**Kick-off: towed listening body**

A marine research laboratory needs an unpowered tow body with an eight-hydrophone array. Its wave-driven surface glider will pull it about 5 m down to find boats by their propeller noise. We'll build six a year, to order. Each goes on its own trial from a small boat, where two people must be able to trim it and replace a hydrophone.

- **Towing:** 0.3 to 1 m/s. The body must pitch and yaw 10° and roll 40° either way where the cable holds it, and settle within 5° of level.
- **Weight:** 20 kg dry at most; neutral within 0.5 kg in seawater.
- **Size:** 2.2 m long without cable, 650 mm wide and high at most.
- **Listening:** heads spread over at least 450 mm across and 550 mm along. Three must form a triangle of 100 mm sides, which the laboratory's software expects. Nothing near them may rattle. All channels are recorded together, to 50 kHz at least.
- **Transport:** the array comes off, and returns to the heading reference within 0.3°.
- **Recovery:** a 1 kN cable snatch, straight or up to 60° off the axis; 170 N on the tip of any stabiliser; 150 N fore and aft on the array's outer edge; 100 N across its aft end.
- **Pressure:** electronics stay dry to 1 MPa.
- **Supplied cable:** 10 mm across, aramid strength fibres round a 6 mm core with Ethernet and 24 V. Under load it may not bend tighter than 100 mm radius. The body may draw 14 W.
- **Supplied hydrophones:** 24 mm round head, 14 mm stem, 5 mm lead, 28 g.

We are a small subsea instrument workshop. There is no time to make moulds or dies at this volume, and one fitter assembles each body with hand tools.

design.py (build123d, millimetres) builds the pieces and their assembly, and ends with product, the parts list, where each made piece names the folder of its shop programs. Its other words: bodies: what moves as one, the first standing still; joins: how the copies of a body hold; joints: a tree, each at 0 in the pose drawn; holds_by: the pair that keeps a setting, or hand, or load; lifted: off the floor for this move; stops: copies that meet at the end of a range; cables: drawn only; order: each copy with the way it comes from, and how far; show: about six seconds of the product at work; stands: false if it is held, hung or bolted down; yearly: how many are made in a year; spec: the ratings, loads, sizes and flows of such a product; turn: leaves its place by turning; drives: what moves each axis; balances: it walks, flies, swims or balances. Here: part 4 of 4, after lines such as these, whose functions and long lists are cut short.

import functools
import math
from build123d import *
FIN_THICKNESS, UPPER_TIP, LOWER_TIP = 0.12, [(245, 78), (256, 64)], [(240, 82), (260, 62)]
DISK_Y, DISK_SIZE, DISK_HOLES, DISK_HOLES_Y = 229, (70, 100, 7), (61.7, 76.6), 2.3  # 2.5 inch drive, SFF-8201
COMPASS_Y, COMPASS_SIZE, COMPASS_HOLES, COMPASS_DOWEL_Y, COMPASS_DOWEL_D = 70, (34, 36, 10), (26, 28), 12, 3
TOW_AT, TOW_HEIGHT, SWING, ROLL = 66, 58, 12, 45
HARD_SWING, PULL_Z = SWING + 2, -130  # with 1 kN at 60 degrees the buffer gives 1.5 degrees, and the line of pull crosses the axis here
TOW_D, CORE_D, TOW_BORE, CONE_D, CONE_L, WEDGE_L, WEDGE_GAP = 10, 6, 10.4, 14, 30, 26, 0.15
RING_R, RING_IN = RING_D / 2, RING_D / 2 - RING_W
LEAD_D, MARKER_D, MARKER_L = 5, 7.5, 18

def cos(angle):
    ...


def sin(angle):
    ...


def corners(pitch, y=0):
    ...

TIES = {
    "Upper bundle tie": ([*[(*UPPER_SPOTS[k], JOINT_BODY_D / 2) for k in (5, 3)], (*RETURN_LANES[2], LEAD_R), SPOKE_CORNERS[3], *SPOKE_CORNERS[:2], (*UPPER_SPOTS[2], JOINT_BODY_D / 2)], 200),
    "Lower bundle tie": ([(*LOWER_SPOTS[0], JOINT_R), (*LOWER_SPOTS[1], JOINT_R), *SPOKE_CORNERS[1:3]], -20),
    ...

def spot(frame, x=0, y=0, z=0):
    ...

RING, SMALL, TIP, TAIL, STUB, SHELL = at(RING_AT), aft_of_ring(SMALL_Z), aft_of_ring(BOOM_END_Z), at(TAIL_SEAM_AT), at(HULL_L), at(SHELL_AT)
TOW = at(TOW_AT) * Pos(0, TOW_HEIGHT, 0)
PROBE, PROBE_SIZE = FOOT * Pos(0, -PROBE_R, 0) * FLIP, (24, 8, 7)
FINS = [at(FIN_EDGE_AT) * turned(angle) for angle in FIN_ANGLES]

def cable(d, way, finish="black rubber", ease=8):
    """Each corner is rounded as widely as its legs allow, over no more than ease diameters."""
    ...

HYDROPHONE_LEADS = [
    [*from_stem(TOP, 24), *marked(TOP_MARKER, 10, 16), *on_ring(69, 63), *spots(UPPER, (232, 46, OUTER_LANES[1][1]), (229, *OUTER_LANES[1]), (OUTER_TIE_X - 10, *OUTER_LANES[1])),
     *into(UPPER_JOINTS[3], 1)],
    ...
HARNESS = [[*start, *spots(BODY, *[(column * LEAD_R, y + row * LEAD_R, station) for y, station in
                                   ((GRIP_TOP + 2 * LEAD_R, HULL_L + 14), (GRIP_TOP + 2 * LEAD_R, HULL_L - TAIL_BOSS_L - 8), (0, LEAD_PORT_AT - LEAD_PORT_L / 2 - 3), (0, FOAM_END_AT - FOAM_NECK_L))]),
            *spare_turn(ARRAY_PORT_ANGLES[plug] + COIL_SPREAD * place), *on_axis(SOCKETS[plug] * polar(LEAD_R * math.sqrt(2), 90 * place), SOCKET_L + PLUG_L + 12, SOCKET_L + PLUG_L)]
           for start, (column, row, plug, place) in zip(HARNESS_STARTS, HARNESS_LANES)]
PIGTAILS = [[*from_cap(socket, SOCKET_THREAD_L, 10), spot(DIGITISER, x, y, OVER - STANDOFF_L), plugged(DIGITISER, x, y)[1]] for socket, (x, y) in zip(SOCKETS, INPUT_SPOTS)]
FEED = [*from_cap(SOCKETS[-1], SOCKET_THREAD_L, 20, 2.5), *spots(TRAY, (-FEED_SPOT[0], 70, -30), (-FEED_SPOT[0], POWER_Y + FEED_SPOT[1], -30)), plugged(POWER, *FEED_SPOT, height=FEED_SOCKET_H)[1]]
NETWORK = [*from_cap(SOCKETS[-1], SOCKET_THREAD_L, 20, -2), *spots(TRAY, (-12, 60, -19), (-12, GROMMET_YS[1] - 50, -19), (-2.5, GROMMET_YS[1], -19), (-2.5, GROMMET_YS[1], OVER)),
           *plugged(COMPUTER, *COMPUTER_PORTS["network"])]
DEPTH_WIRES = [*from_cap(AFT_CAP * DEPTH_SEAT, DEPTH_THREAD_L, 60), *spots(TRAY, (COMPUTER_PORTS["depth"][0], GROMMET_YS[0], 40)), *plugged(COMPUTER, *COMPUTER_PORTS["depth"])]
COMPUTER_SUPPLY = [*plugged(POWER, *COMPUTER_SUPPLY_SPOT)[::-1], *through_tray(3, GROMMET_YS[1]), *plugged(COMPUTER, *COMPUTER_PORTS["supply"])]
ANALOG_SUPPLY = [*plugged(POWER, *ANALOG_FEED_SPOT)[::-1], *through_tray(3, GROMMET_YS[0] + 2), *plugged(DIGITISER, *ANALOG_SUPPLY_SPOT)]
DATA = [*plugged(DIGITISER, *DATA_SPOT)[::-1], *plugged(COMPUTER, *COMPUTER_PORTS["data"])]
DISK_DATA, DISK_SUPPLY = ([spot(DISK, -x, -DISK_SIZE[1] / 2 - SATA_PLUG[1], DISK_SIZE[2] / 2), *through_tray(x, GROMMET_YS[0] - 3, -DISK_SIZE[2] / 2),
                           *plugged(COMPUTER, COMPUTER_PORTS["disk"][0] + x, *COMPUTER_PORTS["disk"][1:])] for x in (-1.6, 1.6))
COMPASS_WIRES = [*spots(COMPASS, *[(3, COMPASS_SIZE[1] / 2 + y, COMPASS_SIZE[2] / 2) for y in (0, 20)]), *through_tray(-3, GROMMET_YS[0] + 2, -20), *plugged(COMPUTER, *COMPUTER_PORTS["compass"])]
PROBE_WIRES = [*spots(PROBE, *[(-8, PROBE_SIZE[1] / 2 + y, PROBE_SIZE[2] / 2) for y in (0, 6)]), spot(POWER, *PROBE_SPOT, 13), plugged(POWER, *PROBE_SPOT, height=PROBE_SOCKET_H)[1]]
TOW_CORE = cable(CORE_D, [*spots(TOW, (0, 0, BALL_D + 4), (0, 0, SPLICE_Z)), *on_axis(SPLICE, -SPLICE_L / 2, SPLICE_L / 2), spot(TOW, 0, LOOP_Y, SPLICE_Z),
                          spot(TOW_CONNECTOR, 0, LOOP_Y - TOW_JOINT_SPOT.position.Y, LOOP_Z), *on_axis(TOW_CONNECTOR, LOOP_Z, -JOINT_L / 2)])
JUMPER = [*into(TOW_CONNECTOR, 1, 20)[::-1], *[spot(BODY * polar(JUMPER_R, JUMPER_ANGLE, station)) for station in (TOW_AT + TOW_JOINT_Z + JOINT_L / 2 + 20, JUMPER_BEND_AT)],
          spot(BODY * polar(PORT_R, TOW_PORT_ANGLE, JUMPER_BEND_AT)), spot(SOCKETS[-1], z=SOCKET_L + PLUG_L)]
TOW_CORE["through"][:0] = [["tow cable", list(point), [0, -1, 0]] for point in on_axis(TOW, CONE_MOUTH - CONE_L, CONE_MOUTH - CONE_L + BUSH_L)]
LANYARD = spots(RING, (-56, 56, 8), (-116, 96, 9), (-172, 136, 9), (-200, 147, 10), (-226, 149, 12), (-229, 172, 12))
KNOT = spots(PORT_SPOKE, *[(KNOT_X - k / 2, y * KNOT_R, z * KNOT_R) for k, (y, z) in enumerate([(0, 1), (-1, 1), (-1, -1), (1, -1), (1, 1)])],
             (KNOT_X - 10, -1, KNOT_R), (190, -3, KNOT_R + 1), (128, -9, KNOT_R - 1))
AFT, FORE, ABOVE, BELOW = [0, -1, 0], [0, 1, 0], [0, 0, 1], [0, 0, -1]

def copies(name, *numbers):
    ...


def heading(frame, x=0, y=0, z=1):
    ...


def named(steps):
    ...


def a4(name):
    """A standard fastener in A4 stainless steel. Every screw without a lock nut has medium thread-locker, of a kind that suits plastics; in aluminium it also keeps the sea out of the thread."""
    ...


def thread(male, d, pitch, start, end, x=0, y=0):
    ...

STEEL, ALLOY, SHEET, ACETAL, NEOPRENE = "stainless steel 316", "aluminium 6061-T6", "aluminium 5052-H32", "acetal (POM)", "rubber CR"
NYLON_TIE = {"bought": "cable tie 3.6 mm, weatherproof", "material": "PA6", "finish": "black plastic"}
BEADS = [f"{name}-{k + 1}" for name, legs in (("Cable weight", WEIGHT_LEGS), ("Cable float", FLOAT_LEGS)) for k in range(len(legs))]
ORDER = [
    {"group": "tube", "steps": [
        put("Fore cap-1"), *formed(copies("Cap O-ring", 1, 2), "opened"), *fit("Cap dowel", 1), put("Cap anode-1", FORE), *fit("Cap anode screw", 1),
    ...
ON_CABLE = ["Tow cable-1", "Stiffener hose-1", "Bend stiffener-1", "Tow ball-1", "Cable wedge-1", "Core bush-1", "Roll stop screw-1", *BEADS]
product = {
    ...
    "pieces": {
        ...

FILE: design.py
        "Computer": {"bought": "single-board computer Pico-ITX with heat sink, USB 2.0, SATA and Ethernet, 5 V 7 W", "finish": "#8c1c24 plastic", "grams": 70},
        "Heat sink": {"bought": "single-board computer Pico-ITX with heat sink, USB 2.0, SATA and Ethernet, 5 V 7 W", "material": "aluminium 6063-T6", "finish": "black paint", "grams": 60},
        "Gap pad": {"bought": "self-adhesive thermal gap pad 40 x 40 x 7", "material": "silicone", "finish": "#7d93b5 plastic"},
        "Disk": {"bought": "solid-state disk 2.5 inch, 1 TB, 5 V 2 W", "finish": "dark grey paint", "grams": 60, "threads": [thread(False, 3, 0.5, 0, 4, *xy) for xy in corners(DISK_HOLES, DISK_HOLES_Y)]},
        "Disk plug": {"bought": "SATA data and power plug, 22 pins, on its lead", "material": "PVC", "finish": "black plastic"},
        "Compass": {"bought": "attitude and heading sensor, 5 V 0.3 W", "finish": "#d9701e paint", "grams": 22, "threads": [thread(False, 3, 0.5, 0, 5, *xy) for xy in corners(COMPASS_HOLES)[1:3]]},
        "Leak probe": {"bought": "leak probe, two electrodes, 5 V", "finish": "#2456a8 plastic", "grams": 3, "threads": [thread(False, 3, 0.5, 0, PROBE_SIZE[2])]},
        "Desiccant": {"bought": "self-adhesive silica gel pack 10 g", "finish": "white plastic", "grams": 11},
        "Grommet": {"bought": "grommet 12 x 16 x 2", "material": "rubber EPDM", "finish": "black rubber"},
        "Belly anode": {"bought": "zinc bar anode 116 x 24 x 8", "material": "zinc", "finish": "zinc"},
        **{name: {"bought": "zinc button anode 24 x 8", "material": "zinc", "finish": "zinc"} for name in ("Cap anode", "Array anode")},
        "Spacer": {"bought": "spacer sleeve 8 x 4.5 x 6", "material": STEEL, "finish": "stainless steel"},
        "Tray collar": {"bought": "nylon shoulder washer M4", "material": "PA6", "finish": "white plastic"},
        "Cap O-ring": {"bought": "ORING 114x3.5 NBR", "material": "rubber NBR"},
        "Plug O-ring": {"bought": "ORING 10x2 NBR", "material": "rubber NBR"},
        "Marker sleeve": {"bought": "heat-shrink cable marker sleeve 5 x 18", "material": "PVC", "finish": "white plastic"},
        "Lead tape": {"bought": "self-adhesive PVC tape", "material": "PVC", "finish": "white plastic"},
        **{name: NYLON_TIE for name in TIES},
        "Connector tie": {**NYLON_TIE, "finish": "white plastic"},
        **{name: a4("ISO10642 M4x12") for name in ("Nose screw", "Tail screw", "Fin screw")},
        **{name: a4("ISO4762 M4x20") for name in ("Anode screw", "Ring screw")},
        **{name: a4("ISO4762 M5x30") for name in ("Rail screw", "Array anode bolt")},
        **{name: a4("ISO7380 M3x6") for name in ("Board screw", "Can screw", "Tip screw", "Lug screw")},
        **{name: a4("INSERT M4x8") for name in ("Tang insert", "Clamp insert")},
        "Strap insert": a4("INSERT M4x4"),
        "Lug insert": a4("INSERT M3x4"),
        "Pod insert": a4("INSERT M6x12"),
        "Standoff": {"bought": "STANDOFF M3x8"},
        "Clinch nut": {"bought": "CLINCH M3"},
        "Strap nose screw": a4("ISO7380 M4x8"),
        "Unit screw": a4("ISO7380 M3x5"),
        "Strap screw": a4("ISO7380 M4x16"),
        "Pod screw": a4("ISO4762 M6x80"),
        "Pod cross screw": a4("ISO7380 M3x8"),
        "Tow screw": a4("ISO4762 M6x25"),
        "Roll stop screw": a4("ISO4762 M3x5"),
        "Lock screw": a4("ISO4026 M4x4"),
        "Trim stud": a4("ROD M8x80"),
        "Trim nut": a4("ISO7040 M8"),
        "Cap screw": a4("ISO10642 M4x10"),
        "Cap dowel": a4("ISO2338 4x16"),
        "Cap anode screw": a4("ISO4762 M5x16"),
        "Array anode nut": a4("ISO7040 M5"),
        "Tray screw": a4("ISO4762 M4x16"),
        "Foot screw": a4("ISO7380 M3x12"),
        "Compass dowel": a4("ISO2338 3x6"),
        "Stub screw": a4("ISO4762 M5x12"),
        **{name: a4("ISO2338 4x12") for name in ("Mount dowel", "Ring dowel")},
        "Mount screw": a4("ISO4762 M6x30"),
        "Stay screw": a4("ISO4762 M5x20"),
        "Hub bolt": a4("ISO7380 M4x45"),
        "Boom bolt": a4("ISO7380 M4x35"),
        "Cross nut": a4("ISO10511 M4"),
        "Tip set screw": a4("ISO4026 M3x3"),
        "Holder screw": a4("ISO4762 M4x25"),
        "Clamp screw": a4("ISO4762 M4x12"),
    },
    "bodies": {"tow cable": ON_CABLE, "body": [name for name in named(ORDER) if name not in ON_CABLE]},

    "joins": [
        ["Cable wedge-1", "Tow ball-1", "glue"], ["Core bush-1", "Cable wedge-1", "glue"],  # potted in epoxy with the fibres
        *[[copy, "Tow cable-1", "glue"] for copy in ["Tow ball-1", *BEADS]],
        ["Stiffener hose-1", "Tow ball-1", "glue"], ["Bend stiffener-1", "Tow ball-1", "glue"], ["Mouth buffer-1", "Ball nut-1", "glue"],
        ["Tail foam-1", "Tail cone-1", "glue"],
        # Epoxy takes up the play of each spigot from the tail to the tip, so that no head nods or knocks.
        ["Tail stub-1", "Tail cone-1", "glue"], ["Small ring-1", "Centre tube-1", "glue"], ["Boom-1", "Small ring-1", "glue"], ["Tip holder-1", "Boom-1", "glue"],
        ["Desiccant-1", "Tray-1", "glue"], ["Gap pad-1", "Tray-1", "glue"], ["Lead tape-1", "Boom-1", "glue"],  # self-adhesive
        ["Heat sink-1", "Computer-1", "glue"],  # as sold
        ["Disk plug-1", "Disk-1", "press"],  # its sprung contacts grip
        ["Saddle liner-1", "Fore cap-1", "glue"], ["Saddle liner-2", "Aft cap-1", "glue"],
        ["Cap dowel-1", "Fore cap-1", "press"], ["Cap dowel-2", "Aft cap-1", "press"], ["Mount dowel-1", "Tail stub-1", "press"], ["Ring dowel-1", "Large ring-1", "press"],  # each is shut in at both ends
        *[[copy, "Tray-1", "press"] for copy in [*copies("Standoff"), *copies("Clinch nut"), "Compass dowel-1"]],
        ["Strap insert-1", "Nose-1", "press"],
        *[[f"Pod insert-{k}", f"Lower fin-{k}", "press"] for k in (1, 2)],
        *[[copy, "Tail cone-1", "press"] for copy in copies("Tang insert") + copies("Lug insert")],
        *[[copy, "Small ring-1" if k < 6 else "Top block-1", "press"] for k, copy in enumerate(copies("Clamp insert"))],
        *[[tie, held, "tie"] for name, helds in (("Upper bundle tie", ["Large ring-1", *copies("In-line connector", 3, 4, 6)]),
                                                 ("Lower bundle tie", ["Large ring-1", *copies("In-line connector", 7, 8)]), ("Spoke tie", ["Large ring-1"]),
                                                 ("Outer spoke tie", ["Large ring-1"]), ("Tow tie", ["Tow tube-1", "Tow connector-1"]),
                                                 ("Connector tie", ["Large ring-1", "In-line connector-9"]), ("Ring tie", ["Large ring-1"]),
                                                 ("Tube tie", ["Centre tube-1"]), ("Harness tie", ["Tail cone-1"])) for tie in copies(name) for held in helds],
        *[[f"Liner-{k}", f"Hydrophone-{k}", "press"] for k in range(1, 9)],
        *[[f"Liner-{k}", f"Holder-{k}" if k < 4 else f"Clamp cap-{k - 3}", "clamp"] for k in range(1, 8)],
    ],
    # Nothing is driven. The body yaws (tilt), pitches (lean) and rolls (turn) about its tow point, and the water on its fins and pods brings it back.
    "joints": [{"name": "tow", "type": "ball", "on": "tow cable", "moves": "body", "at": list(TOW.position), "axis": FORE,
                "range": {"tilt": [-SWING, SWING], "lean": [-SWING, SWING], "turn": [-ROLL, ROLL]}, "holds_by": "load", "lifted": True}],
    "stops": [*[{"joint": f"tow.{way}", "at": side * SWING, "between": ["Tow ball-1", "Mouth buffer-1"]} for way in ("tilt", "lean") for side in (-1, 1)],
              *[{"joint": "tow.turn", "at": side * ROLL, "between": ["Roll stop screw-1", "Ball cup-1"]} for side in (-1, 1)]],
    "drives": [],
    # Supply: 24 V, 0.6 A (2 A fuse) from the float's batteries, which switches it remotely; there is no drive, brake or stop button in the body.
    #   24 V: tow cable, splice, tow connector, jumper, tow plug and socket, feed wires, power board J1.
    #   5 V, 4 A at most, isolated: power board J2, supply wires, computer (7 W), which feeds the disk (2 W), the compass and the depth sensor through their cables.
    #   12 V, 0.33 A at most, isolated: power board J3, supply wires, digitiser J3 (0.25 A); its linear regulators give 9 V, 5 V, 3.3 V and 1.8 V.
    #   9 V, 5 mA each through a resistor of its own, and the signals back: digitiser J1 and J2, pigtails, array sockets and plugs, harness, in-line connectors, leads, eight hydrophones.
    #   Tray and can are signal ground. The insulator and the collars part them from the housing, so that no direct current reaches the sea.
    #   Data: USB from digitiser J4 to the computer; Ethernet from the computer to the tow socket. The leak probe goes to power board J4; its alarm and the watchdog share J2, at 3.3 V.
    #   No lead fits another's socket on the power board: J1 is JST XH (3 A), J2 and J3 are PH of seven and two pins (2 A a pin), J4 is ZH.
    # Anodes: the belly's guards the rails, strap, both bulkheads, tow tube and ball nut; the caps' the housing; the ring's the array and the tail stub. Seats and threads between them are bare.
    "cables": [
        TOW_CORE, cable(CORE_D, JUMPER),
        *[cable(LEAD_D, way) for way in HYDROPHONE_LEADS + HARNESS],
        *[cable(2.5, way, "grey plastic") for way in (DEPTH_WIRES, COMPASS_WIRES)], *[cable(4, way, "grey plastic") for way in (*PIGTAILS, DATA)],
        *[cable(3, way, "red plastic") for way in (FEED, COMPUTER_SUPPLY, ANALOG_SUPPLY)], cable(3, DISK_DATA, "red plastic", ease=3), cable(3, DISK_SUPPLY, ease=3),
        cable(4.5, NETWORK, "white plastic"), cable(2, PROBE_WIRES, "blue plastic"), *[cable(2.5, way, "white plastic") for way in (LANYARD, KNOT)],
    ],
    "order": ORDER,
    "show": [{"move": {"tow.tilt": 7}, "seconds": 1}, {"move": {"tow.tilt": -7}, "seconds": 1.3}, {"move": {"tow.tilt": 0, "tow.lean": 9}, "seconds": 1.1},
             {"move": {"tow.lean": -9, "tow.turn": 20}, "seconds": 1.4}, {"move": {"tow.lean": 0, "tow.turn": -12}, "seconds": 1}, {"move": {"tow.turn": 0}, "seconds": 0.7}],
    # Ashore it lies on two chocks that lift the array clear: at station 250, under the tow bulkhead, and at 880, where foam backs the tail. Its centre of mass is at 700, or 720 with the nose off.
    "stands": False,
    "balances": True,
    "spec": {"grams": 17500,
             "volts": 24, "watts": 14,
             "ip": 68,  # the pressure housing and the connectors, to 1 MPa from outside; the hull round them floods
             "loads": [{"on": "Ball nut-1", "newtons": 1000, "way": FORE},  # a snatch of the tow cable
                       {"on": "Ball nut-1", "newtons": 1000, "way": [0, cos(60), sin(60)], "at": list(spot(TOW, z=PULL_Z))},  # the same at recovery, with the ball on its stop and the stiffener bent
                       {"on": "Upper fin-1", "newtons": 170, "way": heading(FINS[0], 0, -1, 0), "at": list(spot(FINS[0], UPPER_TIP[0][0], 0, -UPPER_TIP[0][1] / 2))},  # the body's weight, at recovery
                       {"on": "Large ring-1", "newtons": 150, "way": AFT, "at": list(spot(RING, RING_R))},
                       {"on": "Tip holder-1", "newtons": 100, "way": ABOVE}]},
}
